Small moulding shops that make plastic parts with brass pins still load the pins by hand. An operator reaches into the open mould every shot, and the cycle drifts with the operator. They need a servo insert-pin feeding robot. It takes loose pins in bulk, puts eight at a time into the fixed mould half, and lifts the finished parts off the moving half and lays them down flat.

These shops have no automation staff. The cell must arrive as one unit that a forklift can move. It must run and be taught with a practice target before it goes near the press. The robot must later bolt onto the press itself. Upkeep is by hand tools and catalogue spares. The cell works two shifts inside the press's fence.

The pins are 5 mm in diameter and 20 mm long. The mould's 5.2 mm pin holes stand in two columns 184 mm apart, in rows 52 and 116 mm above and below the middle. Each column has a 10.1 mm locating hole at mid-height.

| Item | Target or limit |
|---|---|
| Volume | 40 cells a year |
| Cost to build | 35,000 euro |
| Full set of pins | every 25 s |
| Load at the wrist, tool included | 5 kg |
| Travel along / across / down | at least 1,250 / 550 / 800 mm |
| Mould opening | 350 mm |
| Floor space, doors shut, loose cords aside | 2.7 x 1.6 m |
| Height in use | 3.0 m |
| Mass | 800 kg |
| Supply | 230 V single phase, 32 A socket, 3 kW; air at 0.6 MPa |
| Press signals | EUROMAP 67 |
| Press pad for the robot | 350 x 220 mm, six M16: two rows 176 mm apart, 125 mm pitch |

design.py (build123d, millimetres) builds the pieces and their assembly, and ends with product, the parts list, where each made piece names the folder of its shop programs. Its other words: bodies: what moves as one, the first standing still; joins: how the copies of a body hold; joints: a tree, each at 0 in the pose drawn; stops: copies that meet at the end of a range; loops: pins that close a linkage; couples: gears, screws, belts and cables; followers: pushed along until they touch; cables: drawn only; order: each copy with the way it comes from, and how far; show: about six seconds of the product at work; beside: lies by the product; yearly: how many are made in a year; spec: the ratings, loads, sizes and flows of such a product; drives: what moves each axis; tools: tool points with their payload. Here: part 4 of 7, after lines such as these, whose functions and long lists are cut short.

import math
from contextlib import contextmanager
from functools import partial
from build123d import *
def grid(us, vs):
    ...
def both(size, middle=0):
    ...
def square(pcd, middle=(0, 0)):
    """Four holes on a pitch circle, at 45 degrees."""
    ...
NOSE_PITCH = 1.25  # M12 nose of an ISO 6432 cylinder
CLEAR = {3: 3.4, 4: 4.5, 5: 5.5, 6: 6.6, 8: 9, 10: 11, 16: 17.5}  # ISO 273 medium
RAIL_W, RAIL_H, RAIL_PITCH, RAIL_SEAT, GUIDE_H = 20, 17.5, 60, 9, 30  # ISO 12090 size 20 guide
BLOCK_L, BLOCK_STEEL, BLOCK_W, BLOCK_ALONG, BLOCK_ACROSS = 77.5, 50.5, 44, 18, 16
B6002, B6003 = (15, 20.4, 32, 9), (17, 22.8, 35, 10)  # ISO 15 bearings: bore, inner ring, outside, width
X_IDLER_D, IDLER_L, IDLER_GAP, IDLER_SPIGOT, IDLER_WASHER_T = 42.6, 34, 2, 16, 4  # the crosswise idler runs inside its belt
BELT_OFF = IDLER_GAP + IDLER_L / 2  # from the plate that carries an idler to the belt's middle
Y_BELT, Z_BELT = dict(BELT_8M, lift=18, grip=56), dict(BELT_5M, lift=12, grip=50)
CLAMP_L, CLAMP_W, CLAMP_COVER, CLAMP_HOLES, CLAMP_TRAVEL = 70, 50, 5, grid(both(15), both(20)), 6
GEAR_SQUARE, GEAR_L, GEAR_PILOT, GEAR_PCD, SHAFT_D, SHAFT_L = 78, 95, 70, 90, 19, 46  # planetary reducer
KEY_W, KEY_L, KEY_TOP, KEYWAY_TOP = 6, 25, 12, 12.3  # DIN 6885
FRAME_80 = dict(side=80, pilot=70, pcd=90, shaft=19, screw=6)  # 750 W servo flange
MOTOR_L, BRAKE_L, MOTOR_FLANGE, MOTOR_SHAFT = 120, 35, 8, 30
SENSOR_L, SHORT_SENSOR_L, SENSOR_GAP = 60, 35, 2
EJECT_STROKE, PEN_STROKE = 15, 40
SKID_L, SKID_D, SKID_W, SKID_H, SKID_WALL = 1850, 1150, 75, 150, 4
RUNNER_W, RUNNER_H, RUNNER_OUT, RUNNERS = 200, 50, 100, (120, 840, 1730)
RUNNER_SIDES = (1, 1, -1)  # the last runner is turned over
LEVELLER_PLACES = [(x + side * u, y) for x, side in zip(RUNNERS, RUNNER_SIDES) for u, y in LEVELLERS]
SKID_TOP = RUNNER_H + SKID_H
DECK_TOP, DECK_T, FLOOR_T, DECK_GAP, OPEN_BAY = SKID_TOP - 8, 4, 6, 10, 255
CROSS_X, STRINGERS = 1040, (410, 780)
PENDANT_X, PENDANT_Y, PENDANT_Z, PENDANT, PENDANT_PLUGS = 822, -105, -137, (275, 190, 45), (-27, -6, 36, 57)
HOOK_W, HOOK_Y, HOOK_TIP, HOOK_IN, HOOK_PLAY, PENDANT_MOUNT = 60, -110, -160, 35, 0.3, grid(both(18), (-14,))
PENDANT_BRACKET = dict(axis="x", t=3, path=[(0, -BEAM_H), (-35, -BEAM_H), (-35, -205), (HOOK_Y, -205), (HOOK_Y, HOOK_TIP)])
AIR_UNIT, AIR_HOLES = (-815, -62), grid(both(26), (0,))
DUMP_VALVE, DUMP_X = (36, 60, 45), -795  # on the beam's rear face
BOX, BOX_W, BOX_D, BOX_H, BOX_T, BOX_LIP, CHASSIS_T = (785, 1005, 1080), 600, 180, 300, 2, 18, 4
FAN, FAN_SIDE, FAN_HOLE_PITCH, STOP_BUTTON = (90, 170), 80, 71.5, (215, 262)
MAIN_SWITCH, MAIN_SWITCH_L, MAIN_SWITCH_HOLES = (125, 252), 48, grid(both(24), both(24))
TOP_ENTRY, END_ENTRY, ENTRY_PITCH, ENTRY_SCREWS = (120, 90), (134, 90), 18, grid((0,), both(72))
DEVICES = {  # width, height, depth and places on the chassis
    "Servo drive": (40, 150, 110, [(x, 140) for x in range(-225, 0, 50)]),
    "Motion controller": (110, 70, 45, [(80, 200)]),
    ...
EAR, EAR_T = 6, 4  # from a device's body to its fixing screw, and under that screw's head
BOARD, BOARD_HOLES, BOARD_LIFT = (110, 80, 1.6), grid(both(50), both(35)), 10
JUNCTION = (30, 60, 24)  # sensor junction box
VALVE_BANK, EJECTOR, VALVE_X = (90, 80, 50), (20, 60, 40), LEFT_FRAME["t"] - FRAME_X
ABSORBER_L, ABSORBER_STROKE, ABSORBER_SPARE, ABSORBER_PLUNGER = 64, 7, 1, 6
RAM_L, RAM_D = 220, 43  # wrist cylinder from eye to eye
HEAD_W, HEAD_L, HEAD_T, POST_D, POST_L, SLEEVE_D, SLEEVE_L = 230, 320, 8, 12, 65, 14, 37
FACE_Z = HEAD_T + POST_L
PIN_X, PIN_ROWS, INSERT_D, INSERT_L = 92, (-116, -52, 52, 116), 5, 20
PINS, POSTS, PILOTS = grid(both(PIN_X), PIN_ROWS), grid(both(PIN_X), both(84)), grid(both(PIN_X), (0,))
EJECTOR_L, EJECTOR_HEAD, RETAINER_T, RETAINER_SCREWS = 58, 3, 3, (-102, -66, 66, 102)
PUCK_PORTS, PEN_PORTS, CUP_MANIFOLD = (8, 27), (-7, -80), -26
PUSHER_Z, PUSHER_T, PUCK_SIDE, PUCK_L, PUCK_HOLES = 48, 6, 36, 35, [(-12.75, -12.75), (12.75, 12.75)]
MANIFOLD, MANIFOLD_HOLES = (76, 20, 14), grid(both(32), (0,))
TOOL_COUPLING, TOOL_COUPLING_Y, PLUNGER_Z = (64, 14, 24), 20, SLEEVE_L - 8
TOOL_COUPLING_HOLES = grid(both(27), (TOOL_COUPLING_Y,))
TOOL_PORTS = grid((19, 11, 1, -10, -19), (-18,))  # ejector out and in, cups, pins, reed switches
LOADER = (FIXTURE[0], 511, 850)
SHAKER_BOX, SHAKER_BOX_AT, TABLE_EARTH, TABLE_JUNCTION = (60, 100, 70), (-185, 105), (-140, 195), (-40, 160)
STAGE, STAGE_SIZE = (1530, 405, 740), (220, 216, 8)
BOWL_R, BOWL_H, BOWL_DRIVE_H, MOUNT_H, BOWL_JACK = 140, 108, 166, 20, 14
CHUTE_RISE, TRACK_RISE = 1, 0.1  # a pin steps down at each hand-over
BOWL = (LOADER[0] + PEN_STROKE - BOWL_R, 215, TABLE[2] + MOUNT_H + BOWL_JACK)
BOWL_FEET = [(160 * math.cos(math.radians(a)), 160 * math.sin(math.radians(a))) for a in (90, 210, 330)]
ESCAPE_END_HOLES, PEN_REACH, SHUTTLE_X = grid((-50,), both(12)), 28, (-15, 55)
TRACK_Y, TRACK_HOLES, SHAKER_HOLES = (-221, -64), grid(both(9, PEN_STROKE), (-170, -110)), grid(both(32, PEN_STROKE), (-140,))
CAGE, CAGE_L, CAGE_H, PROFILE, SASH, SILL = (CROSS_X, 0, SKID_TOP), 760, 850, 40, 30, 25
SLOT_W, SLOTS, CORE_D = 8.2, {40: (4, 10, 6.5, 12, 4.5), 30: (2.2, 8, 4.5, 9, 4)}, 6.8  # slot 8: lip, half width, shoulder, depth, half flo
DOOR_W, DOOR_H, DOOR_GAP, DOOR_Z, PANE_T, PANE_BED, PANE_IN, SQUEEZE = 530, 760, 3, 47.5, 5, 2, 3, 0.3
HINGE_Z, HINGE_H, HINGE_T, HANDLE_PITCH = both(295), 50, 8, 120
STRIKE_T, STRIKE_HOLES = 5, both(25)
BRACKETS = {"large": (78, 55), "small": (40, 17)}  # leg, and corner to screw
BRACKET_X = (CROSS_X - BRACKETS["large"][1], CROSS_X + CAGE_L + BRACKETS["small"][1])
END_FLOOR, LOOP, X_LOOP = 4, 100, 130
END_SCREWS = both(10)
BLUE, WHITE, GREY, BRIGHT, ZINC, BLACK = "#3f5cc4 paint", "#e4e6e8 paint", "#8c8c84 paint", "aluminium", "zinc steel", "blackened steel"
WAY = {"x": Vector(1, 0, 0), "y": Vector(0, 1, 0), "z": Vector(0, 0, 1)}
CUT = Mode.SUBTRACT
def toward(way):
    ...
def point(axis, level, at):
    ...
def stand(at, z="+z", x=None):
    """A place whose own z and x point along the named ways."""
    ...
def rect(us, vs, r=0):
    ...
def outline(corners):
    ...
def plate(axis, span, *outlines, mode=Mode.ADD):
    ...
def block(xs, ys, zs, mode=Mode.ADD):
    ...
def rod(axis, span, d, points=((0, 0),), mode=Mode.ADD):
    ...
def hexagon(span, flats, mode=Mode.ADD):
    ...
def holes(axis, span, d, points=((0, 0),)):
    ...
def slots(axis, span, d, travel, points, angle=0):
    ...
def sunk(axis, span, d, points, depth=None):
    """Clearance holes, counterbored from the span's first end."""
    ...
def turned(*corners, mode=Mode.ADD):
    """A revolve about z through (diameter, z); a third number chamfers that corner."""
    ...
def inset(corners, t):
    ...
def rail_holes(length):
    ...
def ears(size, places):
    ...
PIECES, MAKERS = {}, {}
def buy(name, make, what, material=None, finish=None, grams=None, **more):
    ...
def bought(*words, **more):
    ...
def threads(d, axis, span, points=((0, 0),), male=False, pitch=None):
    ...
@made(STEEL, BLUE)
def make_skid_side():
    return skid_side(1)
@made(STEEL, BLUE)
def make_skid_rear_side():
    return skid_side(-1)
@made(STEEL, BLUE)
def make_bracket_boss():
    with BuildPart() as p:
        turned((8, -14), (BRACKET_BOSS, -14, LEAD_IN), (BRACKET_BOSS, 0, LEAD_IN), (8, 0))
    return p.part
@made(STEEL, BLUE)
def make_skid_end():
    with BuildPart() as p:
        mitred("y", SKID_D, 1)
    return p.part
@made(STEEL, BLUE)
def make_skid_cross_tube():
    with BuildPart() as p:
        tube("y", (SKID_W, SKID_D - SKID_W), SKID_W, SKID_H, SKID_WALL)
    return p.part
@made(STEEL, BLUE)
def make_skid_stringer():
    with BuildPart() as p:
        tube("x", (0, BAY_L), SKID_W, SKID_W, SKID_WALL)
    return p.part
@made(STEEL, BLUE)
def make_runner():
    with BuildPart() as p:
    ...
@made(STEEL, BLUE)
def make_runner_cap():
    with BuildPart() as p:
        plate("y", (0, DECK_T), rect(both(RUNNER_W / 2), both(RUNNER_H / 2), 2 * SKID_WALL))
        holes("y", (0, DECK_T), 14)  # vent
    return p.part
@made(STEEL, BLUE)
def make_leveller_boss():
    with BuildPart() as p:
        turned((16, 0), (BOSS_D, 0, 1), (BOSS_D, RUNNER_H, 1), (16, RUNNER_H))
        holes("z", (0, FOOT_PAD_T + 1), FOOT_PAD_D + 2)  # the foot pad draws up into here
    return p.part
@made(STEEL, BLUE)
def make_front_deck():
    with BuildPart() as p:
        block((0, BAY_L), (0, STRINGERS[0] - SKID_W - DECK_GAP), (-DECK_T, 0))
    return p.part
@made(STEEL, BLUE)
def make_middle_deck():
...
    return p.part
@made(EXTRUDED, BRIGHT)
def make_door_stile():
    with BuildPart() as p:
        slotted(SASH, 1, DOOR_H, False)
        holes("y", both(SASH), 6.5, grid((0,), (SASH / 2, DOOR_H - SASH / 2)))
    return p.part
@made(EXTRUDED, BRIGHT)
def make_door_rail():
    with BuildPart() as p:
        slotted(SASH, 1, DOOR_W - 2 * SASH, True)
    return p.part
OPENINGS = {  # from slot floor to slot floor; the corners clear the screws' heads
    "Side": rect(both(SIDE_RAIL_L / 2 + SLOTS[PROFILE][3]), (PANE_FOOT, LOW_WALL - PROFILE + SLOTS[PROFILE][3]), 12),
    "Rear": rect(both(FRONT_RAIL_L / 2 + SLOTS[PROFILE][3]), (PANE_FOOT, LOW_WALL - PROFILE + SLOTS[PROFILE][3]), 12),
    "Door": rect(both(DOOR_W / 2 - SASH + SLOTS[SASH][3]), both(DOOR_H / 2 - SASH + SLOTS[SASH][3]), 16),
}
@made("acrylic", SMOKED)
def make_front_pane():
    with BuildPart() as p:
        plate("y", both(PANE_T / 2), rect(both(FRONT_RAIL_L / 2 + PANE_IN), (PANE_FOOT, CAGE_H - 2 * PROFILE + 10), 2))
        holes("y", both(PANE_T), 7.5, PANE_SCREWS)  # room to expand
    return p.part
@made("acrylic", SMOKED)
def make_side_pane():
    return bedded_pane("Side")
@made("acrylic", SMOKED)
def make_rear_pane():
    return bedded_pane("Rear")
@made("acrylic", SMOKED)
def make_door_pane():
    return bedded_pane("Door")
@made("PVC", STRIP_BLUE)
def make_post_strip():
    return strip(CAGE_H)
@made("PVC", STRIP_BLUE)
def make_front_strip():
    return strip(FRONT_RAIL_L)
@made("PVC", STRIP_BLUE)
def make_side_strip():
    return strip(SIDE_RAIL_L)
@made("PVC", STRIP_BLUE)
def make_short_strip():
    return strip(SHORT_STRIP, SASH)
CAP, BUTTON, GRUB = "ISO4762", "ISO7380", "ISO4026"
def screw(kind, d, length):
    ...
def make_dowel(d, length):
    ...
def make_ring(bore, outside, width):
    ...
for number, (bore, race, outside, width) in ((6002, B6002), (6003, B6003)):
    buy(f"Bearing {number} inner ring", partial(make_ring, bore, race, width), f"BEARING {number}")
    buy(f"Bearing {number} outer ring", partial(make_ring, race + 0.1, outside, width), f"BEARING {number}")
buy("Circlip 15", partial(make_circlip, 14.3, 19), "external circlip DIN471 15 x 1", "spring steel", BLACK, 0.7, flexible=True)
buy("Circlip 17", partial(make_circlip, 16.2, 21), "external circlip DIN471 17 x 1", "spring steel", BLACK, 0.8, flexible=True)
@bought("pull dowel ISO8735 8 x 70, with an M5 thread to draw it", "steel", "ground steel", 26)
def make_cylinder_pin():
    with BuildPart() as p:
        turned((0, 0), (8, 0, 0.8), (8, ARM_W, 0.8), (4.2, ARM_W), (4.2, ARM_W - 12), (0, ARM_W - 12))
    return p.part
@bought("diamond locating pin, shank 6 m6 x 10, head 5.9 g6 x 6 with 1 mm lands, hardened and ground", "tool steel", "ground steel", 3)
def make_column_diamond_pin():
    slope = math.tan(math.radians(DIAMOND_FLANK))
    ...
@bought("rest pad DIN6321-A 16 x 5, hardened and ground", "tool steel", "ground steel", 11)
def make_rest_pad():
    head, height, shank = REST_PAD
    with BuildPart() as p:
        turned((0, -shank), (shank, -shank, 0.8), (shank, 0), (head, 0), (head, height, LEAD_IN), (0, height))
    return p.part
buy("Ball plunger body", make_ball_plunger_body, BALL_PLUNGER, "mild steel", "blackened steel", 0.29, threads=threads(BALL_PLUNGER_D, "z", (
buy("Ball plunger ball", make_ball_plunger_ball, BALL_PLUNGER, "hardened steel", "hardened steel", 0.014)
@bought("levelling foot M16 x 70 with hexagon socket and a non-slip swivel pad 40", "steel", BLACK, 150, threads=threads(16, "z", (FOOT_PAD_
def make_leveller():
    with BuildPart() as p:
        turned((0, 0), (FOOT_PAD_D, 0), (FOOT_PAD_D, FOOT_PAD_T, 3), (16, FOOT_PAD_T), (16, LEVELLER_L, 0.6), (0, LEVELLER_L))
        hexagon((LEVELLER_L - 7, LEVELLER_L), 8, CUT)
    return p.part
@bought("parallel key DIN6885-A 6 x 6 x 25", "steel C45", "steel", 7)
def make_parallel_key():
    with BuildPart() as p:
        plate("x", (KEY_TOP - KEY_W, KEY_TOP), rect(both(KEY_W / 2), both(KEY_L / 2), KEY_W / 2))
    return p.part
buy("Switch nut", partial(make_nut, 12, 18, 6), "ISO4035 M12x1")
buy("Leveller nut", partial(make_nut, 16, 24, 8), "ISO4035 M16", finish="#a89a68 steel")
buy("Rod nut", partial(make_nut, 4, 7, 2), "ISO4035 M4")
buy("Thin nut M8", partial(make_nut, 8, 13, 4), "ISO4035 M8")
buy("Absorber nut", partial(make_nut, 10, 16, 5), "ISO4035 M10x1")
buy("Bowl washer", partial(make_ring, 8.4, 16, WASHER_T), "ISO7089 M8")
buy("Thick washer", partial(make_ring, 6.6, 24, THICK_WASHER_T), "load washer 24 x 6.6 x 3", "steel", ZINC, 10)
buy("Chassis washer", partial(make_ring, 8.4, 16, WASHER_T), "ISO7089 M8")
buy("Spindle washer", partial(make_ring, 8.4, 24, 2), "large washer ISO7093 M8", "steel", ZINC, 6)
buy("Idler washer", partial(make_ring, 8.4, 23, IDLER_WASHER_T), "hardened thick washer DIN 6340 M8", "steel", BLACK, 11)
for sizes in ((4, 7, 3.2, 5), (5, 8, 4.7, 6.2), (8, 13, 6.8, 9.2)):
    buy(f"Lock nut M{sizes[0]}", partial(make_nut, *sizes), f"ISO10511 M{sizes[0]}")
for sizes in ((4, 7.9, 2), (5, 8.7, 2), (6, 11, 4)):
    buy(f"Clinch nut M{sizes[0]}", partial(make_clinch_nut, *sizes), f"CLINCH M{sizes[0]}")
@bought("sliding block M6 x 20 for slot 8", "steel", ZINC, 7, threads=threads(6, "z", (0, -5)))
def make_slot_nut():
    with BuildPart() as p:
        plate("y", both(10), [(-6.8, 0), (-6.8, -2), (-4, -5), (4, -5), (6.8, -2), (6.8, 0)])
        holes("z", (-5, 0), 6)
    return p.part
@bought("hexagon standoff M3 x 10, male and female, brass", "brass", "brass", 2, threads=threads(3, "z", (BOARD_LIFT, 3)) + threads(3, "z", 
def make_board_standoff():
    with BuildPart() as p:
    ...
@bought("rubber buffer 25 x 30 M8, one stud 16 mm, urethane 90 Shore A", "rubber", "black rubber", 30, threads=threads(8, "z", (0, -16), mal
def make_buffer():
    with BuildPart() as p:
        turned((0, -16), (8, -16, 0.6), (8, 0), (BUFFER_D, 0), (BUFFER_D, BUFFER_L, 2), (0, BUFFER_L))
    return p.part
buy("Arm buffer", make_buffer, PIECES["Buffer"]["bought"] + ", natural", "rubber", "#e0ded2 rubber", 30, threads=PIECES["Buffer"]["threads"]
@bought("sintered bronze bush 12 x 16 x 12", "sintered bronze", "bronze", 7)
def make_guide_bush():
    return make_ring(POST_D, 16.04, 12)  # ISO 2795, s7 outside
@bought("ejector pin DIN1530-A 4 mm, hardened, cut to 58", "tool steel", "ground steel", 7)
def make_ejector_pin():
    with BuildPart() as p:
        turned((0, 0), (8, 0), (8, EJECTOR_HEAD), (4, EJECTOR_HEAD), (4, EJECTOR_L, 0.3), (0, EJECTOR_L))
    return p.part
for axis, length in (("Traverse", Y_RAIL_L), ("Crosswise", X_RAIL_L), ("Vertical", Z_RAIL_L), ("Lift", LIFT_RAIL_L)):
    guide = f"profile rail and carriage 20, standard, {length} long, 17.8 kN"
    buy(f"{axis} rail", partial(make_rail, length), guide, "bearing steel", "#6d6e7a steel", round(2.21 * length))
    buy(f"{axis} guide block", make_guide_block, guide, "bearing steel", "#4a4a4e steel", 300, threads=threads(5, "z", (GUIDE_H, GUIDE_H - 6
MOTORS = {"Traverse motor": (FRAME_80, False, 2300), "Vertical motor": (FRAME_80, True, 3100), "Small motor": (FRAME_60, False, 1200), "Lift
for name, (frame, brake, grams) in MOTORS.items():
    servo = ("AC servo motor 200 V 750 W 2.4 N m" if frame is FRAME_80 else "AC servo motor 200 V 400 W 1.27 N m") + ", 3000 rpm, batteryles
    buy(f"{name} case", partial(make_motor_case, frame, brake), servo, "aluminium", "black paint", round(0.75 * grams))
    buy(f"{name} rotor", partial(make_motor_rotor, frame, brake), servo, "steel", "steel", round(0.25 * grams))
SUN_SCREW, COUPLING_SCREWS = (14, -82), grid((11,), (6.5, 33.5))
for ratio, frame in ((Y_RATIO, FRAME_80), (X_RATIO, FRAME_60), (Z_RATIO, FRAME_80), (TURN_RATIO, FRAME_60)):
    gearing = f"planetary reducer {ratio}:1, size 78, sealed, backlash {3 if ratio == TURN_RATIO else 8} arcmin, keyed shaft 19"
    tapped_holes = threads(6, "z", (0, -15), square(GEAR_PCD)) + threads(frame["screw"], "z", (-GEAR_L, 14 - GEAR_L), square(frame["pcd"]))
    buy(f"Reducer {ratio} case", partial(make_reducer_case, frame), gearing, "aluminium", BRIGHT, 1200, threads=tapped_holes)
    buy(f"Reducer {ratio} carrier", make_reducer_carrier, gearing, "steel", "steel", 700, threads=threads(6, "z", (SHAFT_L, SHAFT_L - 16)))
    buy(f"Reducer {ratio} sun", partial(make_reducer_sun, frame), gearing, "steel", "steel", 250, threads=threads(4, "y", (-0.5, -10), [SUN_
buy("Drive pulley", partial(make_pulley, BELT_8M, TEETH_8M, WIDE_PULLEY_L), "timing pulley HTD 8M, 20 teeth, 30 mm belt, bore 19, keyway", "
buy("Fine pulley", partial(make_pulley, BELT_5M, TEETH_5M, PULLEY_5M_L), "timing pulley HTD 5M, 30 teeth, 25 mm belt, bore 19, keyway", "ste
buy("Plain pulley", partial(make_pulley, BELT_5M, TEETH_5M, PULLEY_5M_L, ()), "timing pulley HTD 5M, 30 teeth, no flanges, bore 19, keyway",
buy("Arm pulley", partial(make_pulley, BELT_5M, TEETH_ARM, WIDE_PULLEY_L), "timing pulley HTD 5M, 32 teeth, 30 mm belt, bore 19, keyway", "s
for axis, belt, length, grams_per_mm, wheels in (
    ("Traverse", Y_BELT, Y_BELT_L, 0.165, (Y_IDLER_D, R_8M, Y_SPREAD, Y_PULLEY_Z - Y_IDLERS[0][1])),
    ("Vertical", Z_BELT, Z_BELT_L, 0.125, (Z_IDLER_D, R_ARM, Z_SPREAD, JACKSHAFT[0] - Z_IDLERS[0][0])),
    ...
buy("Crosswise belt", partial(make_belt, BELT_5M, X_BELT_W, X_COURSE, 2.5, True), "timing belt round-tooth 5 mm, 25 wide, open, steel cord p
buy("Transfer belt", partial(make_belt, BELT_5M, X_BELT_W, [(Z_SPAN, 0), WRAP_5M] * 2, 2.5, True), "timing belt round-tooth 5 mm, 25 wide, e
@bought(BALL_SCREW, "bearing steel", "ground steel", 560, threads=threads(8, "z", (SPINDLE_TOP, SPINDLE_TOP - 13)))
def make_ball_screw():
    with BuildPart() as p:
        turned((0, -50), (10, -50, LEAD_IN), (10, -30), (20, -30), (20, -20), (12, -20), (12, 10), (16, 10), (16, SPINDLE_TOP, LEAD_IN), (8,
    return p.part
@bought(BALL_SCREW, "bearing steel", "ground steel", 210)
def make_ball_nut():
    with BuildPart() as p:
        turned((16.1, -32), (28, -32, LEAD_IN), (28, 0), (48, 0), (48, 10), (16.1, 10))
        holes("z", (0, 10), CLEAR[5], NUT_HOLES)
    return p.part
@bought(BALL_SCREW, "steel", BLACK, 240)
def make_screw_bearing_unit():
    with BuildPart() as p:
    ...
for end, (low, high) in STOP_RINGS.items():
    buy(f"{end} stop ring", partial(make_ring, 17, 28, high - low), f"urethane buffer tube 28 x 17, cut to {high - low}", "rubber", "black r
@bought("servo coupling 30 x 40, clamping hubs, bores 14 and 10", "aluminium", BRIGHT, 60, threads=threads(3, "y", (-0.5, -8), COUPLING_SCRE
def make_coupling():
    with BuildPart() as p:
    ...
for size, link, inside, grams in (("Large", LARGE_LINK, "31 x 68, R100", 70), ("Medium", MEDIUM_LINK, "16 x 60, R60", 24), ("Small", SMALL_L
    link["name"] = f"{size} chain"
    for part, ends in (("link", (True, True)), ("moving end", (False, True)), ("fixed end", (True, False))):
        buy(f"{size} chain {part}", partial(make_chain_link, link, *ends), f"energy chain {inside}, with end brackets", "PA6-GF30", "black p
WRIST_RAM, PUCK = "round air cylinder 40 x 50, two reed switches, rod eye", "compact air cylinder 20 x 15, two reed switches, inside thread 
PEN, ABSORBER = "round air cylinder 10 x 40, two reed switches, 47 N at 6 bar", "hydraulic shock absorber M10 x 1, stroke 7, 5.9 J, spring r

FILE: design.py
RAM_PORTS, RAM_REEDS, PORT_FACE, REED_FACE, ELBOW = (-20, -140), (-60, -108), 19, 25.5, (16, 23)
G18_D, G18_PITCH = 9.73, 0.907  # ISO 228 G1/8


@bought(WRIST_RAM, "aluminium", BRIGHT, 480, threads=threads(G18_D, "x", (PORT_FACE, PORT_FACE - 8), grid((0,), RAM_PORTS), pitch=G18_PITCH))
def make_wrist_cylinder():
    with BuildPart() as p:
        turned((16.1, -152), (RAM_D, -152, 2), (RAM_D, -128), (41.6, -128), (41.6, -32), (RAM_D, -32), (RAM_D, 10, 2), (0, 10), (0, -52), (40, -52), (40, -116), (16.1, -116))
        rod("x", both(26.8), 14)
        holes("x", both(30), 8.05)
        holes("x", (PORT_FACE, RAM_D), 15, grid((0,), RAM_PORTS))
        holes("x", (PORT_FACE - 8, PORT_FACE), G18_D, grid((0,), RAM_PORTS))
        plate("x", (20.3, REED_FACE), *[rect(both(3), both(11, z), 1) for z in RAM_REEDS])
    return p.part


@bought("one-way throttle elbow G1/8 for 4 mm tube, meter-out", "brass", "chrome", 22, threads=threads(G18_D, "z", (0, -6), male=True, pitch=G18_PITCH))
def make_throttle_elbow():
    reach, height = ELBOW
    with BuildPart() as p:
        turned((0, -6), (G18_D, -6, 0.6), (G18_D, 0), (11.5, 0), (11.5, height + 6, 1), (4, height + 6), (4, height + 9), (8, height + 9), (8, height + 13), (0, height + 13))
        hexagon((0, 5), 12)
        rod("x", (0, reach), 9, [(0, height)])
    return p.part


@bought(ABSORBER, "steel", BLACK, 22, threads=threads(10, "z", (0, ABSORBER_L - 4), male=True, pitch=1))
def make_shock_absorber():  # the adaptor guides a plunger that takes the flap's slanting blow; both are drawn as one body
    bore = ABSORBER_PLUNGER + 0.1
    with BuildPart() as p:
        turned((bore, 0), (10, 0, 0.6), (10, ABSORBER_L - 4, 0.6), (0, ABSORBER_L - 4), (0, 13 + ABSORBER_STROKE), (bore + 1, 13 + ABSORBER_STROKE), (bore + 1, 10), (bore, 10))
        hexagon((ABSORBER_L - 4, ABSORBER_L), 7)
    return p.part


@bought(ABSORBER, "steel", "chrome", 2)
def make_absorber_rod():
    d = ABSORBER_PLUNGER
    with BuildPart() as p:
        turned((0, -ABSORBER_STROKE), (d, -ABSORBER_STROKE, 2), (d, 10), (d + 1, 10), (d + 1, 13), (0, 13))
    return p.part


@bought(WRIST_RAM, "stainless steel", "chrome", 310)
def make_wrist_piston_rod():
    with BuildPart() as p:
        turned((0, 6), (12, 6), (12, 24), (16, 24), (16, RAM_L - 67), (39.9, RAM_L - 67), (39.9, RAM_L - 53), (0, RAM_L - 53))
        rod("x", both(6.9), 19)
        holes("x", both(8), 8.05)
    return p.part


@bought(PUCK, "aluminium", BRIGHT, 90)
def make_ejector_cylinder():
    with BuildPart() as p:
        plate("z", (0, PUCK_L), rect(both(PUCK_SIDE / 2), both(PUCK_SIDE / 2), 4))
        turned((0, 4), (20, 4), (20, 12 + EJECT_STROKE), (10.1, 12 + EJECT_STROKE), (10.1, PUCK_L), (0, PUCK_L), mode=CUT)
        holes("z", (0, PUCK_L), CLEAR[5], PUCK_HOLES)
        holes("z", (PUCK_L - 7, PUCK_L), 9, PUCK_HOLES)
        rod("x", (PUCK_SIDE / 2, PUCK_SIDE / 2 + 10), 8, grid((0,), PUCK_PORTS))
        block((-PUCK_SIDE / 2 - 3, -PUCK_SIDE / 2), both(6), (4, PUCK_L - 4))  # reed switches
    return p.part


@bought(PUCK, "stainless steel", "chrome", 30, threads=threads(5, "z", (PUSHER_Z - HEAD_T, PUSHER_Z - HEAD_T - 10)))
def make_ejector_piston_rod():
    tip = PUSHER_Z - HEAD_T
    with BuildPart() as p:
        turned((0, 4), (19.9, 4), (19.9, 12), (10, 12), (10, tip), (5, tip), (5, tip - 10), (0, tip - 10))
    return p.part


@bought(PEN, "stainless steel", "stainless steel", 45, threads=threads(12, "z", (0, 11), male=True, pitch=NOSE_PITCH))
def make_feed_cylinder():
    with BuildPart() as p:
        turned((0, -88), (15, -88, 1), (15, -72), (12, -72), (12, -14), (15, -14), (15, 0), (12, 0), (12, 11, 0.6), (4.1, 11), (4.1, -22), (10, -22), (10, -30 - PEN_STROKE), (0, -30 - PEN_STROKE))
        rod("y", (6, 16), 8, grid((0,), PEN_PORTS))
        block(both(2.5), (5.3, 10), (-70, -20))  # reed switches on their rail
    return p.part


@bought(PEN, "stainless steel", "chrome", 12, threads=threads(4, "z", (PEN_REACH - 12, PEN_REACH), male=True))
def make_feed_piston_rod():
    with BuildPart() as p:
        turned((0, -30 - PEN_STROKE), (9.9, -30 - PEN_STROKE), (9.9, -22 - PEN_STROKE), (4, -22 - PEN_STROKE), (4, PEN_REACH, 0.4), (0, PEN_REACH))
    return p.part

buy("Pusher cylinder", make_feed_cylinder, PEN + ", plain rod end", "stainless steel", "stainless steel", 45, threads=PIECES["Feed cylinder"]["threads"])
buy("Pusher piston rod", make_feed_piston_rod, PEN + ", plain rod end", "stainless steel", "chrome", 12)


@bought("vacuum suction cup 20 mm, flat, silicone, push-on", "silicone", "#7a1420 rubber", 2)
def make_suction_cup():
    with BuildPart() as p:
        turned((6, 0), (11, 0), (11, 7), (20, 13), (20, 14), (18.5, 14), (7, 9), (2.5, 9), (2.5, 6), (7.2, 6), (7.2, 3), (6, 3))
    return p.part


@bought("barb fitting M3 for 4 mm tube", "brass", "brass", 1, threads=threads(3, "z", (0, -3), male=True))
def make_barb_fitting():
    with BuildPart() as p:
        hexagon((0, 3), 5)
        rod("z", (-3, 7), 3)
        holes("z", (-3, 7), 1.5)
    return p.part


MANIFOLD_PORTS = (-22, -10, 10, 22)


def make_manifold(outlet):
    length, width, height = MANIFOLD
    with BuildPart() as p:
        plate("z", (0, height), rect(both(length / 2), both(width / 2), 2))
        holes("y", both(width), outlet, grid(MANIFOLD_PORTS, (height / 2,)))
        holes("y", (0, width), 6, [(0, height / 2)])
        holes("x", both(MANIFOLD_PORTS[-1] + 4), 5, [(0, height / 2)])
        holes("z", (0, height), CLEAR[4], MANIFOLD_HOLES)
    return p.part


for name, outlet in (("Vacuum manifold", 4), ("Cup manifold", 6)):
    buy(name, partial(make_manifold, outlet), f"push-in manifold block, one inlet 6 mm, eight outlets {outlet} mm", "PBT", "black plastic", 35)

TOOL_PLUG = "keyed and latched multi-coupling for two 4 mm and two 6 mm tubes and four contacts"


@bought(TOOL_PLUG, "PBT", "black plastic", 30)
def make_tool_socket():
    length, width, height = TOOL_COUPLING
    with BuildPart() as p:
        plate("z", (-height, 0), rect(both(length / 2), both(width / 2, TOOL_COUPLING_Y), 2))
        holes("y", (TOOL_COUPLING_Y, TOOL_COUPLING_Y + width), 6.5, TOOL_PORTS)
        holes("z", (-height, 0), CLEAR[4], TOOL_COUPLING_HOLES)
    return p.part


@bought(TOOL_PLUG, "PBT", "black plastic", 25)
def make_tool_plug():
    length, width, height = TOOL_COUPLING
    with BuildPart() as p:
        plate("z", (-height, -6), rect(both(length / 2 - 6), both(width / 2, TOOL_COUPLING_Y + width), 2))
        rod("y", (TOOL_COUPLING_Y + 1, TOOL_COUPLING_Y + width), 6.5, TOOL_PORTS)
    return p.part


@bought("bulkhead push-in fitting M12 for 6 mm tube, plugged", "brass", "chrome", 20, threads=threads(12, "z", (0, -14), male=True))
def make_spare_fitting():
    with BuildPart() as p:
        hexagon((0, 5), 15)
        turned((0, -14), (12, -14, 0.6), (12, 18, 1), (6, 18), (6, 26), (0, 26))
    return p.part


def device_body(size, front=None):
    w, h, d = size[:3]
    plate("z", (0, EAR_T), rect(both(min(w / 2, 12)), both(h / 2 + 2 * EAR), 3))
    plate("z", (0, front or d), rect(both(w / 2), both(h / 2), 2))
    holes("z", (0, EAR_T), CLEAR[4], ears(size, [(0, 0)]))


@bought("solenoid valve bank 24 V 5 W, one closed-centre 5/3 valve with two coils and three 5/2 valves, push-in ports, 0.8 MPa", "aluminium", BRIGHT, 520)
def make_valve_bank():
    w, h, d = VALVE_BANK
    with BuildPart() as p:
        device_body(VALVE_BANK, 22)
        plate("z", (22, d), *[rect(both(9, x), both(h / 2 - 3), 2) for x in (-33, -11, 11, 33)])
    return p.part


@bought("safety exhaust valve 3/2 G1/4 with soft start and silencer, two channels, monitored, 24 V 2 W", "aluminium", "black paint", 280)
def make_dump_valve():
    with BuildPart() as p:
        device_body(DUMP_VALVE)
        rod("z", (DUMP_VALVE[2], DUMP_VALVE[2] + 24), 16, [(0, -16)])
    return p.part


@bought("vacuum ejector, nozzle 1.5, 60 l/min, with silencer", "PBT", "grey plastic", 60)
def make_vacuum_ejector():
    with BuildPart() as p:
        device_body(EJECTOR)
        rod("z", (EJECTOR[2], EJECTOR[2] + 22), 12, [(0, 20)])
    return p.part


@bought("vacuum switch with round display 24 V, M12 back entry", "PBT", "#c8401e plastic", 45, threads=threads(12, "z", (0, -12), male=True))
def make_vacuum_switch():
    with BuildPart() as p:
        turned((0, -12), (12, -12, 0.6), (12, 0), (34, 0), (34, 14, 1.5), (28, 14), (28, 13), (0, 13))
    return p.part


@bought("air pressure switch 24 V on a stand pipe, M12 bulkhead", "steel", "#202438 paint", 140, threads=threads(12, "z", (0, -12), male=True))
def make_pressure_switch():
    with BuildPart() as p:
        turned((0, -12), (12, -12, 0.6), (12, 0), (17, 0), (17, 8), (13.5, 8), (13.5, 64, 2), (0, 64))
        rod("y", (0, 36), 10, [(0, 55)])
        plate("y", (36, 60), rect(both(11), both(11, 55), 3))
    return p.part


@bought("air filter regulator G1/4 with gauge and bracket, 0.8 MPa", "aluminium", "black paint", 420)
def make_filter_regulator():
    with BuildPart() as p:
        plate("z", (-3, 0), rect(both(34), both(14), 4))
        turned((0, -142), (8, -142), (8, -134), (38, -132, 8), (38, -70), (30, -70), (30, -3), (0, -3))
        plate("z", (-78, -42), rect(both(20), both(20), 4))
        rod("y", (-32, -20), 30, [(0, -60)])
        holes("z", (-3, 0), CLEAR[5], AIR_HOLES)
    return p.part


# ======== Bought: electrics
def make_device(size):
    w, h, d = size[:3]
    with BuildPart() as p:
        device_body(size, d - 8)
        plate("z", (d - 8, d), *[rect(both(w / 2 - 3), both(h / 8, y), 1) for y in (-h / 3, 0, h / 3)])  # keyed plugs and terminals
    return p.part


for name, what, finish, grams in (
    ("Servo drive", "AC servo drive 230 V single phase, 5 A out, 15 A peak, with safe torque off, brake output and built-in braking resistor 50 ohm 50 W", "black plastic", 900),
    ("Motion controller", "motion controller 24 V 12 W, five axes, 40 inputs, 16 outputs", "grey plastic", 350),
    ("Power supply", "enclosed power supply 230 V to 24 V 120 W", BRIGHT, 500),
    ("Mains terminal", "mains terminal block L, N and earth, 250 V 32 A", "grey plastic", 40),
    ("Fuse terminal", "pair of fuse terminals 250 V with 2 A slow fuses 5 x 20", "grey plastic", 35),
    ("Mains filter", "mains filter 250 V 30 A", ZINC, 300),
    ("Breaker", "circuit breaker, two poles, 230 V 25 A, curve C", "white plastic", 230),
    ("Contactor", "contactor 32 A with mirror contact, coil 24 V", "grey plastic", 380),
    ("Safety relay", "configurable safety relay 24 V, eight two-channel inputs, monitored reset, instant and delayed outputs", "yellow plastic", 290),
):
    buy(name, partial(make_device, DEVICES[name]), what, "PC", finish, grams)
buy("Earth bar", partial(make_device, DEVICES["Earth bar"]), "earth terminal bar, twelve ways", "brass", "brass", 120)
buy("Feeder controller", partial(make_device, SHAKER_BOX), "amplitude controller for two vibrators, 230 V 2 A, fused, 24 V enable input", "aluminium", "grey paint", 450)


@bought("sensor junction box 24 V, eight keyed sockets and one for the trunk", "PBT", "grey plastic", 60)
def make_junction_box():
    with BuildPart() as p:
        device_body(JUNCTION)
    return p.part


ISOLATOR = "lockable rotary main switch, two poles, 230 V 32 A, front plate 64"


@bought(ISOLATOR, "PA6", "black plastic", 160, threads=threads(4, "z", (-BOX_T, -12), MAIN_SWITCH_HOLES))
def make_main_switch():
    with BuildPart() as p:
        plate("z", (-BOX_T, -MAIN_SWITCH_L), rect(both(29), both(29), 3))
        holes("z", (-BOX_T, -12), 4, MAIN_SWITCH_HOLES)
    return p.part


@bought(ISOLATOR, "PA6", "red plastic", 40)
def make_main_switch_front():  # drawn switched on, as one piece
    with BuildPart() as p:
        plate("z", (0, 4), rect(both(32), both(32), 4))
        turned((0, -BOX_T), (12, -BOX_T), (12, 0), (46, 0), (46, 14, 2), (0, 14))
        plate("z", (14, 30), rect(both(5), both(22), 3))
        holes("z", (0, 4), CLEAR[4], MAIN_SWITCH_HOLES)
    return p.part


@bought("fan 24 V 2 W, 80 x 25", "PBT", "black plastic", 80)
def make_box_fan():
    with BuildPart() as p:
        plate("z", (0, 25), rect(both(FAN_SIDE / 2), both(FAN_SIDE / 2), 4))
        turned((32, 0), (76, 0), (76, 25), (32, 25), mode=CUT)
        plate("z", (22, 25), rect(both(39), both(2)), rect(both(2), both(39)))
        holes("z", (0, 25), CLEAR[4], grid(both(FAN_HOLE_PITCH / 2), both(FAN_HOLE_PITCH / 2)))
    return p.part


ENTRIES = {  # place on the control box, and the cable in each way
    "Top": (Pos(*TOP_ENTRY, BOX_H), [8, 6, 8, 6, 8, 6, 8]),
    "End": (stand((BOX_W / 2, *END_ENTRY), "+x"), [6.5, 6, 8, 6, 6, 4, 8, 12, 8, 11, 7, 5, 5, 4.5]),
}


def entry_way(k, count):
    return (ENTRY_PITCH * (k // 7 - (count / 7 - 1) / 2), ENTRY_PITCH * (3 - k % 7))


def make_cable_entry(sizes):
    with BuildPart() as p:
        plate("z", (0, 12), rect(both(len(sizes) / 7 * ENTRY_PITCH / 2 + 7), both(80), 6))
        for d in sorted(set(sizes)):
            holes("z", (0, 12), d, [entry_way(k, len(sizes)) for k, size in enumerate(sizes) if size == d])
        holes("z", (0, 12), CLEAR[4], ENTRY_SCREWS)
    return p.part


for name, (_, sizes) in ENTRIES.items():
    buy(f"{name} cable entry", partial(make_cable_entry, sizes), f"split cable entry gland plate with clamping grommets, {len(sizes)} ways", "PA6", "#d8dadc plastic", 20 + 6 * len(sizes))


@bought("earth ring terminal M4 with toothed washers", "copper", "tin", 1.4)
def make_earth_terminal():
    return make_ring(4.3, 10, 2.5)


@bought("plug IEC 60309, 230 V 32 A", "PA6", "#2458c8 plastic", 220)
def make_mains_plug():
    with BuildPart() as p:
        turned((0, 0), (30, 0, 2), (36, 28), (66, 52), (66, 104), (57, 104), (57, 150), (50, 150), (50, 106), (0, 106))
    return p.part


@bought("hooded plug EUROMAP 67 for the moulding machine", "aluminium", "grey paint", 380)
def make_machine_plug():
    with BuildPart() as p:
        plate("y", both(21.5), [(-30, 20, 8), (30, 20, 8), (47, 60), (47, 96), (-47, 96), (-47, 60)])
        block(both(42), both(17), (66, 96), CUT)
        rod("z", (0, 20), 24)
    return p.part


@bought("quick coupling plug 7.2 for a 10 mm air hose", "brass", "brass", 30)
def make_air_plug():
    with BuildPart() as p:
        turned((7, 0), (20, 0, 1), (20, 18, 1), (12, 18), (12, 38, 1), (7, 38))
    return p.part


STOP_UNIT = "emergency stop button 22 mm, two opening contacts"


@bought(STOP_UNIT, "PA6", "red plastic", 30)
def make_stop_button():
    with BuildPart() as p:
        turned((0, -14), (22, -14), (22, 0), (30, 0), (30, 10), (20, 10), (20, 18), (40, 18), (40, 30, 4), (0, 30))
    return p.part


@bought(STOP_UNIT, "PA6", "black plastic", 30)
def make_stop_contacts():
    with BuildPart() as p:
        plate("z", (-BOX_T, -42), rect(both(18), both(15), 3))
        holes("z", (-14, 0), 22)
    return p.part


PENDANT_UNIT = "hand-held touch pendant 10 inch 24 V 10 W, with two-channel emergency stop, three-position enabling switch and reset key"
SCREEN = rect(both(114), (-70, 78), 3)


@bought(PENDANT_UNIT, "ABS", "#1a1f5e plastic", 1100)
def make_pendant():
    w, h, d = PENDANT
    wide, back, top = both(HOOK_W / 2 + HOOK_PLAY), HOOK_Y - PENDANT_Y, HOOK_TIP - PENDANT_Z
    front = back - PENDANT_BRACKET["t"] - HOOK_PLAY
    with BuildPart() as p:
        plate("y", (0, -d), rect(both(w / 2), both(h / 2), 22))
        fillet(p.faces().sort_by(Axis.Y)[0].edges(), 8)
        plate("y", (-d, 3 - d), SCREEN, mode=CUT)
        rod("z", (-h / 2, -h / 2 - 16), 14, grid(PENDANT_PLUGS, (-d / 2,)))  # plugs
        plate("x", wide, [(0, -h / 2), (0, top - HOOK_IN), (back + HOOK_PLAY, top - HOOK_IN + 5), (back + HOOK_PLAY, top), (front, top), (front, -h / 2)], mode=CUT)  # pocket for the hook
    return p.part


@bought(PENDANT_UNIT, "PA6", "red plastic", 12)
def make_pendant_stop_button():
    edge, at = -PENDANT[0] / 2, [(-16, 45)]
    with BuildPart() as p:
        rod("x", (edge - 6, edge), 18, at)
        rod("x", (edge - 14, edge - 6), 29, at)
        fillet(p.faces().sort_by(Axis.X)[0].edges(), 4)
    return p.part


@bought(PENDANT_UNIT, "TPE", "black rubber", 14)
def make_pendant_enabling_bar():
    edge = -PENDANT[0] / 2
    with BuildPart() as p:
        plate("y", (-22, -37), [(edge, -70), (edge, 24), (edge - 10, 18, 4), (edge - 10, -64, 4)])
    return p.part


@bought(PENDANT_UNIT, "glass", "#20242e plastic", 150)
def make_pendant_screen():
    with BuildPart() as p:
        plate("y", (0.5 - PENDANT[2], 2 - PENDANT[2]), inset(SCREEN, 1.5))
    return p.part


@bought(PENDANT_UNIT, "rubber", "black rubber", 6)
def make_pendant_gasket():
    with BuildPart() as p:
        plate("y", (2 - PENDANT[2], 3 - PENDANT[2]), SCREEN)
        plate("y", (2 - PENDANT[2], 3 - PENDANT[2]), rect(both(106), (-62, 70), 2), mode=CUT)
    return p.part


@bought(PENDANT_UNIT, "TPE", "black rubber", 60)
def make_pendant_grip():
    edge = PENDANT[0] / 2
    with BuildPart() as p:
        plate("y", (-1, -16), [(edge, -72), (edge + 30, -80, 8), (edge + 26, 50, 8), (edge, 60)])
        plate("y", (0, -20), rect((edge + 6, edge + 16), (-15, 38), 4), mode=CUT)
    return p.part


def make_proximity_switch(length):
    with BuildPart() as p:
        turned((0, 0), (12, 0, 0.6), (12, length - 10), (10, length - 10), (10, length, 1), (0, length))
    return p.part


for name, length in (("Proximity switch", SENSOR_L), ("Short proximity switch", SHORT_SENSOR_L)):
    buy(name, partial(make_proximity_switch, length), f"inductive proximity switch M12, {length} long, 24 V, 4 mm", "brass", "chrome", round(0.42 * length), threads=threads(12, "z", (0, length - 10), male=True))


@bought("photoelectric sensor M4, 24 V, focused spot 0.3", "stainless steel", "chrome", 3, threads=threads(4, "z", (0, -12), male=True))
def make_pin_sensor():
    with BuildPart() as p:
        rod("z", (-12, 14), 4)
        hexagon((0, 3), 7)
    return p.part


@bought("magnetic door catch 40 N with coded safety switch 24 V, for slot 8", "PA6", "black plastic", 50)
def make_door_switch():
    with BuildPart() as p:
        plate("y", both(18), [(0, 12), (-7, 12), (-7, -48, 3), (PROFILE - SASH - STRIKE_T, -48), (PROFILE - SASH - STRIKE_T, -24), (0, -24)])
        holes("x", (-7, 0), CLEAR[6])
    return p.part


@bought("steel counter plate with coded actuator for the magnetic door catch, for slot 8", "steel", ZINC, 50)
def make_door_striker():
    with BuildPart() as p:
        plate("x", (-STRIKE_T, 0), rect(both(32), both(12), 3))
        holes("x", (-STRIKE_T, 0), CLEAR[6], grid(STRIKE_HOLES, (0,)))
    return p.part


CHUTE_Z = LOADER[2] - BOWL[2] - BOWL_DRIVE_H - INSERT_D / 2 + CHUTE_RISE
BOWL_UNIT = "vibratory bowl feeder 280, 230 V 150 W, tooled for 5 x 20 pins"


@bought(BOWL_UNIT, "cast iron", GREY, 17000)
def make_bowl_drive():
    with BuildPart() as p:
        turned((0, 0), (240, 0), (240, BOWL_DRIVE_H - 20, 6), (190, BOWL_DRIVE_H - 20), (190, BOWL_DRIVE_H), (0, BOWL_DRIVE_H))
        plate("z", (0, 12), [(1.2 * x, 1.2 * y, 16) for x, y in BOWL_FEET])
        holes("z", (0, 12), 11, BOWL_FEET)
    return p.part


@bought(BOWL_UNIT, "stainless steel 304", "stainless steel", 3600)
def make_feeder_bowl():
    floor, wall = CHUTE_Z, BOWL_R + 3
    chute = (0, LOADER[1] + TRACK_Y[0] - BOWL[1] - 1)
    with BuildPart() as p:
        turned((0, 0), (2 * wall + 4, 0), (2 * wall + 4, BOWL_H), (2 * wall, BOWL_H), (2 * wall, 3), (220, 3), (30, 14), (0, 14))
        block(both(5, BOWL_R), chute, (floor - 2, BOWL_H - 2))
        block(both(2.8, BOWL_R), chute, (floor, BOWL_H), CUT)
    return p.part


@bought(BOWL_UNIT, "stainless steel 304", "stainless steel", 450)
def make_bowl_spiral():
    with BuildPart() as p:
        with BuildSketch(Plane.XZ):
            add(outline(rect((BOWL_R - 9, BOWL_R + 2.9), (3, 5))))
        sweep(path=Edge.make_helix((CHUTE_Z - 5) / 3, CHUTE_Z - 5, BOWL_R, (0, 0, 3)), is_frenet=True)
    return p.part


@bought("rubber levelling mount 30 x 20 M8, studs 8 and 38 mm", "rubber", "black rubber", 45, threads=threads(8, "z", (0, -8), male=True) + threads(8, "z", (MOUNT_H, MOUNT_H + 38), male=True))
def make_rubber_mount():
    with BuildPart() as p:
        turned((0, -8), (8, -8, 0.6), (8, 0), (30, 0), (30, MOUNT_H), (8, MOUNT_H), (8, MOUNT_H + 38, 0.6), (0, MOUNT_H + 38))
    return p.part


@bought("linear vibratory feeder 230 V 15 W", "steel", GREY, 1900, threads=threads(4, "z", (-16, -26), TRACK_HOLES))
def make_linear_feeder():
    foot = STAGE[2] - LOADER[2]
    with BuildPart() as p:
        plate("z", (foot, foot + 8), rect(both(40, PEN_STROKE), (-190, -90), 4))
        plate("x", both(20, PEN_STROKE), [(-180, foot + 8), (-90, foot + 8), (-102, -16), (-192, -16)])
        plate("x", both(20, PEN_STROKE), [(-180, foot + 30), (-160, foot + 30), (-160, -36), (-118, -36), (-118, foot + 30), (-96, foot + 30), (-103, -30), (-187, -30)], mode=CUT)  # leaf springs and magnet
        slots("z", (foot, foot + 8), CLEAR[6], 4, SHAKER_HOLES)
        holes("z", (-16, -26), 4, TRACK_HOLES)
    return p.part


buy("Insert pin", partial(make_dowel, INSERT_D, INSERT_L), "brass insert pin 5 x 20", "brass", "brass", 3, prop=True)


# ======== Bought: enclosure fittings
HINGE_Y = PROFILE + DOOR_GAP / 2
HINGE_SCREWS = (PROFILE / 2 - HINGE_Y, (SASH + DOOR_GAP) / 2)


def make_hinge_leaf(side):
    """The axis is z; the leaf lies on x = -HINGE_T."""
    with BuildPart() as p:
        plate("x", (-HINGE_T, 0), [(0, -HINGE_H / 2), (side * 30, -HINGE_H / 2, 5), (side * 30, HINGE_H / 2, 5), (0, HINGE_H / 2)])
        rod("z", both(HINGE_H / 2), 2 * HINGE_T - 1)
        for span in [both(10)] if side < 0 else [(9.9, HINGE_H), (-9.9, -HINGE_H)]:
            holes("z", span, 2 * HINGE_T + 1)
        rod("z", both(12), 6 if side < 0 else 6.1, mode=Mode.ADD if side < 0 else CUT)
        sunk("x", (0, -HINGE_T), 6, [(HINGE_SCREWS[side > 0], 0)], 4 if side > 0 else 5)
    return p.part


for name, side in (("Hinge post leaf", -1), ("Hinge door leaf", 1)):
    buy(name, partial(make_hinge_leaf, side), "profile hinge 60 x 50 for slot 8", "PA6-GF30", "black plastic", 18)


@bought("bow handle 120 for slot 8", "PA6-GF30", "black plastic", 45)
def make_door_handle():
    half = HANDLE_PITCH / 2
    with BuildPart() as p:
        plate("y", both(9), [(0, -half - 9), (44, -half - 9, 20), (44, half + 9, 20), (0, half + 9), (0, half - 9), (32, half - 9, 10), (32, 9 - half, 10), (0, 9 - half)])
        sunk("x", (44, 0), 6, grid((0,), both(half)), 36)
    return p.part


def make_floor_bracket(leg, reach):
    with BuildPart() as p:
        plate("y", both(18), [(0, 0), (leg, 0), (leg, 6), (6, leg), (0, leg)])
        block((6, leg), both(14), (6, leg), CUT)
        holes("z", (0, 6), CLEAR[8], [(reach, 0)])
        holes("x", (0, 6), CLEAR[6], [(0, reach)])
    return p.part


for size, (leg, reach) in BRACKETS.items():
    buy(f"{size.capitalize()} floor bracket", partial(make_floor_bracket, leg, reach), f"die-cast gusset bracket {leg} for slot 8", "aluminium", BRIGHT, round(1.6 * leg))


@bought("profile end cap 80 x 40, ribbed pegs", "PA6", "dark grey plastic", 12)
def make_post_cap():
    with BuildPart() as p:
        plate("z", (0, 3), rect(both(PROFILE), both(PROFILE / 2), 3))
        rod("z", (-10, 0), CORE_D + 0.05, cores(PROFILE, 2))
    return p.part


def make_pane_gasket(opening):
    with BuildPart() as p:
        plate("y", both(SLOT_W / 2 + SQUEEZE), inset(opening, -SQUEEZE))  # drawn free; the slot squeezes it by a sixth
        plate("y", both(PANE_T / 2), inset(opening, PANE_BED), mode=CUT)
        plate("y", both(SLOT_W), inset(opening, 9), mode=CUT)
    return p.part


for name, opening in OPENINGS.items():
    length = 2 * (opening[2][0] - opening[0][0] + opening[2][1] - opening[0][1])
    buy(f"{name} pane gasket", partial(make_pane_gasket, opening), f"U gasket for a 5 mm pane in slot 8, cut to {length:g}", "rubber EPDM", "black rubber", round(0.04 * length))


@bought("panel block for slot 8, twist-in, M6", "PA6-GF30", "black plastic", 12, threads=threads(6, "y", (0, 12)))
def make_panel_block():
    with BuildPart() as p:
        block(both(11), (0, 12), (-10, 18))
        block(both(11), (0, SLOT_W - PANE_T), (18, 26))
        holes("y", (0, 12), 6)
    return p.part


# ======== Assembly: every copy with its place, its link, and the way it comes in
# Set screws, ball plungers, sleeves and all screws without a lock nut on moving links and on the feeder take medium thread locker.
PLACES, BODIES, JOINS, ORDER, JOINTS, COUPLES, LOOPS, STOPS, DRIVES = {}, {"frame": []}, [], [], [], [], [], [], []
BENCH = {"body": "frame", "origin": Location(), "steps": ORDER}
HERE = Location()


@contextmanager
def bench(body=None, origin=None, steps=None):
    """Sets the link that pieces go on and the origin that their places count from."""
    before = dict(BENCH)
    changes = {"body": body, "origin": Pos(origin) if isinstance(origin, tuple) else origin, "steps": steps}
    BENCH.update({word: value for word, value in changes.items() if value is not None})
    yield
    BENCH.update(before)


def numbers(vector):
    return [round(c, 10) + 0 for c in vector]


def spot(at):
    return numbers((BENCH["origin"] * Pos(at)).position)


def heading(way, place=HERE):
    frame = BENCH["origin"] * place
    return numbers((frame * Pos(toward(way))).position - frame.position)


@contextmanager
def aside(name, way, travel, place=HERE):
    """A group that is built aside and then put in as one."""
    steps = []
    with bench(steps=steps):
        yield
    BENCH["steps"].append({"group": name, "steps": steps})
    step(["@" + name], way, travel, place)


def copy(piece, place=HERE, body=None):
    PLACES.setdefault(piece, []).append(BENCH["origin"] * (Pos(place) if isinstance(place, tuple) else place))
    name = f"{piece}-{len(PLACES[piece])}"
    BODIES.setdefault(body or BENCH["body"], []).append(name)
    return name


def step(names, way, travel, place=HERE):
    """One straight move, or several from the place outward; without a way, the piece is threaded in."""
    if isinstance(way, tuple):
        BENCH["steps"].append({"put": names, "path": [[c * length for c in heading(leg, place)] for leg, length in zip(way, travel)]})
    else:
        BENCH["steps"].append({"put": names, "from": heading(way, place), "travel": travel} if way else {"put": names, "in_place": "threaded"})


def put(piece, *places, way="+z", travel=80, body=None, along=HERE, **joins):
    """Puts copies in one step; each keyword is a kind of join, with the copies that it joins them to."""
    names = [copy(piece, place, body) for place in places or [HERE]]
    step(names, way, travel, along)
    JOINS.extend([name, other, kind] for kind, others in joins.items() for other in others for name in names)
    return names


def fasten(kind, d, length, way, level, points=((0, 0),), place=HERE, body=None, reach=0):
    """Screws that come from one way, with their heads at a level."""
    seats = [place * stand(point(way[1], level, at), way) for at in points]
    return put(screw(kind, d, length), *seats, way=way, travel=length + 2 * d + reach, body=body, along=place)


def fasten_each(kind, d, length, way, level, points, *more):
    for at in points:
        fasten(kind, d, length, way, level, [at], *more)


def nuts(piece, way, level, points=((0, 0),), place=HERE, body=None, travel=14, **joins):
    """Nuts that come from one way onto a face at a level."""
    for at in points:
        put(piece, place * stand(point(way[1], level, at), way), way=way, travel=travel, body=body, along=place, **joins)


def earth_point(place):
    put("Earth terminal", place, along=place, travel=15)
    fasten(CAP, 4, 8, "+z", 2.5, place=place)


def joint(name, kind, parent, at, axis, limits=None, place=HERE, moves=None, **more):
    where = spot((place * Pos(at)).position)
    JOINTS.append({"name": name, "type": kind, "on": parent, "moves": moves or name, "at": where, "axis": heading(axis, place), **({"range": list(limits)} if limits else {}), **more})


def guide(axis, length, place, blocks, body):
    """A rail with a screw in every hole, and its blocks run on from the end."""
    put(f"{axis} rail", place, along=place, travel=40)
    fasten(CAP, 5, 16, "+z", RAIL_SEAT, grid(rail_holes(length), (0,)), place)
    for x in sorted(blocks):
        put(f"{axis} guide block", place * Pos(x, 0, 0), way="+x", along=place, travel=length / 2 - x + BLOCK_L, body=body)


def motor(kind, axis, place):
    frame = MOTORS[kind][0]
    pair = [copy(f"{kind} case", place), copy(f"{kind} rotor", place, f"{axis} rotor")]
    step(pair, "-z", MOTOR_SHAFT + 10, place)
    fasten_each(CAP, frame["screw"], 20 if frame is FRAME_80 else 16, "-z", -MOTOR_FLANGE, square(frame["pcd"]), place)
    joint(f"{axis} rotor", "hinge", BENCH["body"], (0, 0, -40), "+z", place=place)
    SOCKETS[axis] = (BENCH["origin"] * place, *MOTORS[kind][:2])
    return pair


def geared_motor(kind, ratio, axis, output, place, wall):
    """A reducer on a plate of that wall, and its motor; the output is a body of its own."""
    parts = [copy(f"Reducer {ratio} {part}", place, body) for part, body in (("case", None), ("carrier", output), ("sun", f"{axis} rotor"))]
    step(parts, "-z", SHAFT_L + 10, place)
    fasten(CAP, 6, 20 if wall > 12 else 16, "+z", wall - 6.5, square(GEAR_PCD), place)
    pair = motor(kind, axis, place * Pos(0, 0, -GEAR_L) * Rot(0, 0, MOTOR_TURN[axis]))
    fasten(CAP, 4, 12, "+y", 3, [SUN_SCREW], place, f"{axis} rotor", reach=40)
    JOINS.append([parts[2], pair[1], "clamp"])
    COUPLES.append({"follows": f"{axis} rotor", "drive": output, "ratio": ratio, "between": [parts[2], parts[1]], "unit": True})
    return pair


def pulley(piece, place, body):
    name = put(piece, place, along=place, travel=50, body=body)[0]
    fasten(GRUB, 5, 8, "+x", KEY_TOP + 8, place=place, body=body)
    return name


def idler(piece, name, place, wall):
    """An idler on two ball bearings, on a pin that is seated in a plate of that wall."""
    seats = [place * Pos(0, 0, z) for z in (IDLER_GAP, IDLER_GAP + IDLER_L - B6003[3])]
    pin = put("Idler pin", place, along=place, travel=20)
    nuts("Idler washer", "-z", -wall, place=place)
    fasten(BUTTON, 8, 20, "-z", -wall - IDLER_WASHER_T, place=place)
    with aside(name, "+z", 50, place):
        wheel = put(piece, seats[0], body=name)
        for at, way in zip(seats, ("-z", "+z")):
            rings = [copy("Bearing 6003 inner ring", at), copy("Bearing 6003 outer ring", at, name)]
            step(rings, way, 20, place)
            JOINS.append([rings[1], *wheel, "press"])
    put("Circlip 17", place * Pos(0, 0, IDLER_GAP + IDLER_L), along=place, travel=12, snap=pin)
    joint(name, "hinge", BENCH["body"], (0, 0, BELT_OFF), "+z", place=place)
    return wheel[0]


def belt_ends(piece, belt, place, clamps):
    """An open belt between two toothed clamps, each given as its piece and its place."""
    for clamp, at in clamps:
        put(clamp, at, along=at, travel=25)
    put(piece, place, way=None)
    for _, at in clamps:
        put("Clamp cover", at * Pos(belt["grip"] / 2, 0, clamp_height(belt)), along=at, travel=15)
        kind, length = (CAP, 30) if belt is Y_BELT else (BUTTON, 25)
        fasten(kind, 5, length, "+z", clamp_height(belt) + CLAMP_COVER, clamp_holes(belt), at)


def switches(way, tip, face, points, piece="Proximity switch"):
    put(piece, *[stand(point(way[1], tip, at), way) for at in points], way=way, travel=SENSOR_L)
    put("Switch nut", *[stand(point(way[1], face, at), way) for at in points], way=way, travel=SENSOR_L)


def mount(piece, size, place):
    name = put(piece, place, along=place, travel=30)
    fasten(CAP, 4, 8, "+z", EAR_T, ears(size, [(0, 0)]), place)
    return name


def board(piece, place):
    put("Board standoff", *[place * Pos(*at) for at in BOARD_HOLES], along=place, travel=15)
    put(piece, place * Pos(0, 0, BOARD_LIFT), along=place, travel=20)
    fasten(CAP, 3, 6, "+z", BOARD_LIFT + BOARD[2], BOARD_HOLES, place)


def cylinder(kind, name, place, stroke, newtons, speed):
    """An air cylinder whose rod drives a slide of that name."""
    pair = [copy(f"{kind} cylinder", place), copy(f"{kind} piston rod", place, name)]
    joint(name, "slide", BENCH["body"], (0, 0, 0), "+z", (0, stroke), place)
    DRIVES.append({"joint": name, "by": pair, "rated": newtons, "peak": newtons, "speed": speed})
    return pair


def insert_head(name, face, sleeves):
    """Ejector cylinder, guide bushes, pusher plate and face plate, on a base plate that is in place."""
    step(cylinder("Ejector", name, Pos(0, 0, HEAD_T), EJECT_STROKE, 150, 200), "+z", 50)
    fasten(CAP, 5, 35, "+z", HEAD_T + PUCK_L - 7, PUCK_HOLES)
    with aside(f"{name} plate", "+z", 60), bench(name):
        pusher = put("Pusher plate", (0, 0, PUSHER_Z))
        put("Guide bush", *[(*at, PUSHER_Z - 3) for at in POSTS], way="-z", press=pusher)
        put("Ejector pin", *[(*at, PUSHER_Z) for at in PINS], way="-z")
        put("Pin retainer", *[(x, 0, PUSHER_Z) for x in both(PIN_X)], way="-z")
        fasten(BUTTON, 4, 8, "-z", PUSHER_Z - RETAINER_T, grid(both(PIN_X), RETAINER_SCREWS))
    fasten(BUTTON, 5, 12, "+z", PUSHER_Z + PUSHER_T, body=name)
    put(face, (0, 0, FACE_Z))
    fasten(BUTTON, 6, 20, "+z", FACE_Z + HEAD_T, POSTS)
    put(sleeves, *[Location((x, y, FACE_Z + HEAD_T), 180 * (x > 0)) for x, y in PINS], travel=50)


def chain_headings(chain, travel):
    """The heading of each link when the moving end has gone that far along the chain."""
    pitch, count = chain["link"]["pitch"], chain["links"]
    start, bend = count / 2, chain["link"]["bend"] - 4
    for _ in range(200):
        droop = math.degrees(2 * chain["sag"] / pitch / max(start, 1) ** 2) * min(1, start / 12) ** 2
        angles = [min(180, droop * min(k + 1, start) + bend * max(k + 1 - start, 0)) for k in range(count)]
        end = sum(pitch * 1j ** (a / 90) for a in angles)
        if abs(end - complex(chain["reach"] - travel, chain["drop"])) < 1e-10:
            break
        start += (chain["reach"] - travel - end.real) / (3 * pitch)
        bend *= math.sqrt(end.imag / chain["drop"])
    return angles


def chain_bends(chain, travel):
    angles = chain_headings(chain, travel)
    return [b - a for a, b in zip([0] + angles, angles)]


def energy_chain(name, chain, moving, fixed):
    """Links on hinges, from the moving end bracket to the fixed one; the last ones never bend."""
    link, pitch = chain["link"], chain["link"]["pitch"]
    place, parent = Plane(chain["start"], chain["heading"], -Vector(chain["side"])).location * Pos(-pitch, 0, 0), moving
    chain["run"] = [(moving, place)]
    with bench(origin=HERE):
        bends = chain_bends(chain, 0)
        for k, bend in enumerate(bends):
            place, body = place * Pos(pitch, 0, 0) * Rot(0, bend, 0), f"{name} link {k + 1}"
            joint(body, "hinge", parent, (0, 0, 0), "+y", (round(-bend - 0.5, 2), round(link["bend"] - bend, 2)), place, limp=True)
            chain["run"].append((body, place))
            parent = body
        for k in range(chain["still"] + 1):
            place = place * Pos(pitch, 0, 0) * Rot(0, 0 if k else 180 - sum(bends), 0)
            chain["run"].append((fixed, place))
            if not k:
                LOOPS.append({"between": [parent, fixed], "at": numbers(place.position), "axis": heading("+y", place)})
        parts = ["moving end", *["link"] * (len(chain["run"]) - 2), "fixed end"]
        links = [put(f"{link['name']} {part}", at, way=None, body=body)[0] for part, (body, at) in zip(parts, chain["run"])]
        JOINS.extend([a, b, "linked"] for a, b in zip(links[len(bends) + 1 :], links[len(bends) + 2 :]))
        for (body, at), (length, sheet) in zip((chain["run"][0], chain["run"][-1]), chain["ends"]):
            fasten_each(BUTTON, link["screw"], length, "-z", link["h"] / 2, grid((pitch / 2,), END_SCREWS), at, body, link["h"])
            if sheet:
                nuts(f"Lock nut M{link['screw']}", "+z", link["h"] / 2 + END_FLOOR + sheet, grid((pitch / 2,), END_SCREWS), at, body)


def slot_screw(length, way, face, wall, points, side=PROFILE, slot="+z"):
    """M6 screws through a wall on a profile's face, and the places of their nuts in its slot."""
    seats = [Plane(point(way[1], face, at) - toward(way) * SLOTS[side][0], toward(slot).cross(toward(way)), toward(way)).location for at in points]
    return seats, partial(fasten, BUTTON, 6, length, way, face + toward(way).dot(WAY[way[1]]) * wall, points)


SOCKETS, MOTOR_TURN = {}, {"traverse": 180, "crosswise": 0, "vertical": -90, "fixture": 0}

# ---- Skid, MIG welded
SKID_MID = SKID_TOP - SKID_H / 2
runners = []
for k, (x, side) in enumerate(zip(RUNNERS, RUNNER_SIDES)):
    feet = LEVELLER_PLACES[2 * k : 2 * k + 2]
    with aside(f"runner {k + 1}", "+z", 80):
        runners += put("Runner", Location((x, 0, RUNNER_H / 2), (0, 180 * (side < 0), 0)))
        put("Leveller boss", *[(*at, 0) for at in feet], weld=runners[k:])
        put("Runner cap", (x, -RUNNER_OUT, RUNNER_H / 2), (x, SKID_D - DECK_T, RUNNER_H / 2), weld=runners[k:])
        put("Leveller", *[(*at, 0) for at in feet], way="-z")  # drawn up, with 12 of travel
        put("Leveller nut", *[(*at, RUNNER_H) for at in feet], travel=30)
sides = put("Skid side", (0, SKID_W / 2, SKID_MID), weld=runners) + put("Skid rear side", (0, SKID_D - SKID_W / 2, SKID_MID), weld=runners)
for side, y in zip(sides, (PROFILE / 2, SKID_D - PROFILE / 2)):
    put("Bracket boss", *[(x, y, SKID_TOP) for x in BRACKET_X], weld=[side])
ends = put("Skid end", (SKID_W / 2, 0, SKID_MID), travel=200, weld=sides)
far_end = put("Skid end", Location((SKID_L - SKID_W / 2, SKID_D, SKID_MID), 180), travel=200, weld=sides)
cross_tube = put("Skid cross tube", (CROSS_X + SKID_W / 2, 0, SKID_MID), travel=200, weld=sides)
stringers = put("Skid stringer", *[(SKID_W, y + SKID_W / 2, SKID_TOP - SKID_W / 2) for y in STRINGERS], weld=ends + cross_tube)
put("Front deck", (SKID_W, SKID_W + DECK_GAP, DECK_TOP), weld=ends + cross_tube + stringers[:1])
put("Middle deck", (SKID_W + OPEN_BAY, STRINGERS[0] + SKID_W, DECK_TOP), weld=stringers)
